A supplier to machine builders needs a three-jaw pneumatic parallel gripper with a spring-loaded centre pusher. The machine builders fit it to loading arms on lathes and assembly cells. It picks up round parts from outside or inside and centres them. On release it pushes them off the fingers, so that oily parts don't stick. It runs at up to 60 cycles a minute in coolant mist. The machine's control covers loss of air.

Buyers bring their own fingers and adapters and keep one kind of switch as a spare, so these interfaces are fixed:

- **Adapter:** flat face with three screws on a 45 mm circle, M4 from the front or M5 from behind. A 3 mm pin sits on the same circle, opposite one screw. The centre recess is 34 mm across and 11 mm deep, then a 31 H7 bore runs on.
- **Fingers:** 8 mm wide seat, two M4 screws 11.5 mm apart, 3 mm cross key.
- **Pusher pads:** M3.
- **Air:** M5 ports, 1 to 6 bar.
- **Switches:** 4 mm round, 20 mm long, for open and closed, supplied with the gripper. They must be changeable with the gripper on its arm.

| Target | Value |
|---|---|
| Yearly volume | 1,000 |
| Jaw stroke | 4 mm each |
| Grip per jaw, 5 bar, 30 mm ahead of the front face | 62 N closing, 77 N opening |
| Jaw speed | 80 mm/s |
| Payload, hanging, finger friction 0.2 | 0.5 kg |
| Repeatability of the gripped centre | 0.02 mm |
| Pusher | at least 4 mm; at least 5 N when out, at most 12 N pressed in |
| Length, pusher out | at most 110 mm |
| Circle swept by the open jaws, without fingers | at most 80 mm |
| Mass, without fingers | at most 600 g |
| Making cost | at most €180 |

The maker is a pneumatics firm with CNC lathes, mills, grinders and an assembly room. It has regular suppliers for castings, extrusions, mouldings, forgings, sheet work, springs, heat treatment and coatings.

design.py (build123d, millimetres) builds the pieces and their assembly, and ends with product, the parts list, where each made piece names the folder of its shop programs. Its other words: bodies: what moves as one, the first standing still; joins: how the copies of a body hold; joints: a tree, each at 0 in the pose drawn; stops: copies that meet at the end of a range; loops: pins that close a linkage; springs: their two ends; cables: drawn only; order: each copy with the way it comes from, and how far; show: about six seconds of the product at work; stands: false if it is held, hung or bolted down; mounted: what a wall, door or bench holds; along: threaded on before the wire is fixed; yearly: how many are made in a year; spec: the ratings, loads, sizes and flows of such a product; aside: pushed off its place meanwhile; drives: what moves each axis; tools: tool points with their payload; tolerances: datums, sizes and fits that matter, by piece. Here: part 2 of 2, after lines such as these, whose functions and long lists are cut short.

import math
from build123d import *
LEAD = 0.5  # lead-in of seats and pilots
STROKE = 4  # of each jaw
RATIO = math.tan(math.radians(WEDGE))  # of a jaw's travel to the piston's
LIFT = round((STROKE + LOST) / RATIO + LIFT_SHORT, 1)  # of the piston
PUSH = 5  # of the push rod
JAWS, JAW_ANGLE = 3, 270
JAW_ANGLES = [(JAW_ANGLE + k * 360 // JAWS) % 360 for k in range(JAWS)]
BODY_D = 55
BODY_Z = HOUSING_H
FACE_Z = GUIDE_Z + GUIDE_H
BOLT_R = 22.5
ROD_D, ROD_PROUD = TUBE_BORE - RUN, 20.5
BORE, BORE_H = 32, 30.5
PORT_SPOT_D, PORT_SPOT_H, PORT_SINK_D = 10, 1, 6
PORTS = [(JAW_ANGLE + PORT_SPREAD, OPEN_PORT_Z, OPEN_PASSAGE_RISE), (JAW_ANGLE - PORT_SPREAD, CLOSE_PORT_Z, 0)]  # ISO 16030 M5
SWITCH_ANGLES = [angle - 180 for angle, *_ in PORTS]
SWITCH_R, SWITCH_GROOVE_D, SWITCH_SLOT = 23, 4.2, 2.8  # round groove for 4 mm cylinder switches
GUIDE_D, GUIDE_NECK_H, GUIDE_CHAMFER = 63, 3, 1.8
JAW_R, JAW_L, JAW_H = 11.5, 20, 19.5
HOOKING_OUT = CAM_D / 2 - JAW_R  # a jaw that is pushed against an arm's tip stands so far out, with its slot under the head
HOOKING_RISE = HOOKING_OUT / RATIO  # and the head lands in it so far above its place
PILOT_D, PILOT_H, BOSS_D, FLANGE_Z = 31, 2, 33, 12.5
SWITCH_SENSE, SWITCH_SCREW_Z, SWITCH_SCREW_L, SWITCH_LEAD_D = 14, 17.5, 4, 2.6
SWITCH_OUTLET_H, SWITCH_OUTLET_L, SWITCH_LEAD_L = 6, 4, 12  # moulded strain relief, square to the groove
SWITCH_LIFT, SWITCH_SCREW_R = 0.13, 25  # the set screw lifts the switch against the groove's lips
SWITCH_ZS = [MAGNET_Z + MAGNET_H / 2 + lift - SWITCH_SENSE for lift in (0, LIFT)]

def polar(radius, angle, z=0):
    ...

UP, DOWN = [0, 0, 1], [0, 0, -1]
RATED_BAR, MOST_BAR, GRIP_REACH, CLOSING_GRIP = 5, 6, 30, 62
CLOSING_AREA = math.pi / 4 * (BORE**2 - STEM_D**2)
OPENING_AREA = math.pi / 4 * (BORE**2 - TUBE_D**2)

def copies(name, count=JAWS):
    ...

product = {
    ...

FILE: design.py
    # Air: 1 to 6 bar from the machine's 5/2 valve; the rear port opens the jaws, the front port closes them.
    # 24 V DC, 2 x 10 mA, from the arm's tool connector: each position sensor (closed, open) has a 3-wire lead and a keyed M8 plug for a PNP input there.
    "cables": [{"d": SWITCH_LEAD_D, "finish": "black rubber",
                "through": [["frame", polar(SWITCH_R + SWITCH_LIFT + SWITCH_OUTLET_H + out, angle, z + SWITCH_OUTLET_L / 2), polar(1, angle)] for out in (0, SWITCH_LEAD_L)]}
               for angle, z in zip(SWITCH_ANGLES, SWITCH_ZS)],
    # Greased as they go in, with lithium soap grease NLGI 2 that suits NBR: all seals, the bore, the piston rod, the centre tube and the push rod;
    # with the same grease and MoS2: the guide's T-slots, the jaws' feet and hooks, and the cam's heads. The slides are greased again after 1 million cycles.
    "order": [
        {"put": ["Body-1"]},
        {"put": ["Parallel pin-1"], "from": UP, "travel": 10},
        {"put": ["Parallel pin-2"], "from": DOWN, "travel": 10},
        {"put": ["Rod seal-1"], "from": UP, "travel": 10},
        {"group": "head", "steps": [
            {"put": ["Guide-1"]},
            *[{"put": [copy], "from": polar(1, angle), "travel": 25} for copy, angle in zip(copies("Jaw"), JAW_ANGLES)],
            {"group": "cam", "steps": [{"put": ["Cam-1"]}, {"put": ["Cam gasket-1"], "from": DOWN, "travel": 20}]},
            # The cam is held by its bore, level with the guide's face, and one jaw after another is pushed in against an arm's tip.
            # Lowered, its heads land in the slots while the guide is still short of its place; as the two close, the jaws slide home.
            {"put": ["@cam"], "from": UP, "travel": 40,
             "aside": {"Guide-1": [0, 0, -HOOKING_RISE], **{copy: polar(HOOKING_OUT, angle, -HOOKING_RISE) for copy, angle in zip(copies("Jaw"), JAW_ANGLES)}}},
            {"put": ["End plate-1"], "from": UP, "travel": 15},
            {"put": copies("Plate screw"), "from": UP, "travel": 20}]},
        {"put": ["@head"], "from": UP, "travel": 25},
        {"put": copies("Guide bolt"), "from": DOWN, "travel": 45},
        {"group": "piston", "steps": [
            {"put": ["Piston-1"]},
            {"put": ["Magnet-1"], "from": UP, "travel": 30},
            {"put": ["Piston seal-1"], "from": DOWN, "travel": 10},
            {"put": ["Tube seal-1"], "from": DOWN, "travel": 10}]},
        {"put": ["@piston"], "from": DOWN, "travel": 50},
        {"put": ["Centre tube-1"], "from": DOWN, "travel": 70},
        {"group": "cap", "steps": [
            {"put": ["Rear cap-1"]},
            {"put": ["Cap gasket-1"], "from": DOWN, "travel": 10},
            {"put": ["Tube gasket-1"], "from": UP, "travel": 10}]},
        {"put": ["@cap"], "from": DOWN, "travel": 20},
        {"put": ["Cap circlip-1"], "from": DOWN, "travel": 12},
        {"group": "pusher", "steps": [
            {"put": ["Pusher housing-1"]},
            {"group": "rod", "steps": [
                {"put": ["Push rod-1"]},
                {"put": ["Spring holder-1"], "from": DOWN, "travel": 10},
                {"put": ["Rod bolt-1"], "from": DOWN, "travel": 15}]},
            {"put": ["@rod"], "from": DOWN, "travel": 100},
            {"put": ["Spring-1"], "from": DOWN, "travel": 22},
            {"put": ["Spring cap-1"], "from": DOWN, "travel": 10},
            {"put": ["Pusher circlip-1"], "from": DOWN, "travel": 6}]},
        {"put": ["@pusher"], "from": DOWN, "travel": 85},
        {"put": copies("Housing bolt"), "from": DOWN, "travel": 30},
        *[{"put": [copy], "path": [[0, 0, FLANGE_Z + LEAD - z], polar(10, angle)]} for copy, angle, z in zip(copies("Position sensor", 2), SWITCH_ANGLES, SWITCH_ZS)],
        *[{"put": [copy], "from": polar(1, angle), "travel": 10} for copy, angle in zip(copies("Sensor screw", 2), SWITCH_ANGLES)],
    ],
    "show": [
        {"move": {"piston": LIFT}, "seconds": 1},
        {"move": {"pusher": PUSH}, "seconds": 1},
        {"move": {"piston": 0}, "seconds": 1},
        {"move": {"piston": LIFT}, "seconds": 1},
        {"move": {"pusher": 0}, "seconds": 0.8},
        {"move": {"piston": 0}, "seconds": 1.2},
    ],
    "stands": False,
    "mounted": ["Pusher housing-1"],
    "spec": {
        "grams": 530,
        "size": [GUIDE_D, GUIDE_D, FACE_Z + ROD_PROUD],
        "mates": [["Body-1", "M5"], ["Jaw-1", "M4"], ["Push rod-1", "M3"], ["Pusher housing-1", f"PCD {2 * BOLT_R:g}"]],
        "work": [{"drive": "piston", "by": "fluid", "out": "jaw 1", "travel": STROKE, "newtons": JAWS * CLOSING_GRIP, "rated": round(CLOSING_AREA * RATED_BAR / 10)}],
        "loads": [{"in": "Body-1", "bar": MOST_BAR}, *[{"on": copy, "newtons": round(OPENING_AREA * MOST_BAR / 10 / JAWS / RATIO), "way": polar(-1, angle), "at": polar(JAW_R + JAW_L / 2, angle, FACE_Z + GRIP_REACH)}
                                                       for copy, angle in zip(copies("Jaw"), JAW_ANGLES)]],
        "flows": [{"of": "air", "bar": MOST_BAR, "in": polar(BODY_D / 2 - 2 * PORT_SPOT_H, angle, BODY_Z + z), "out": polar(BORE / 2 - 2, angle, BODY_Z + z + rise), "bore": 1.5}
                  for angle, z, rise in PORTS],
    },
}
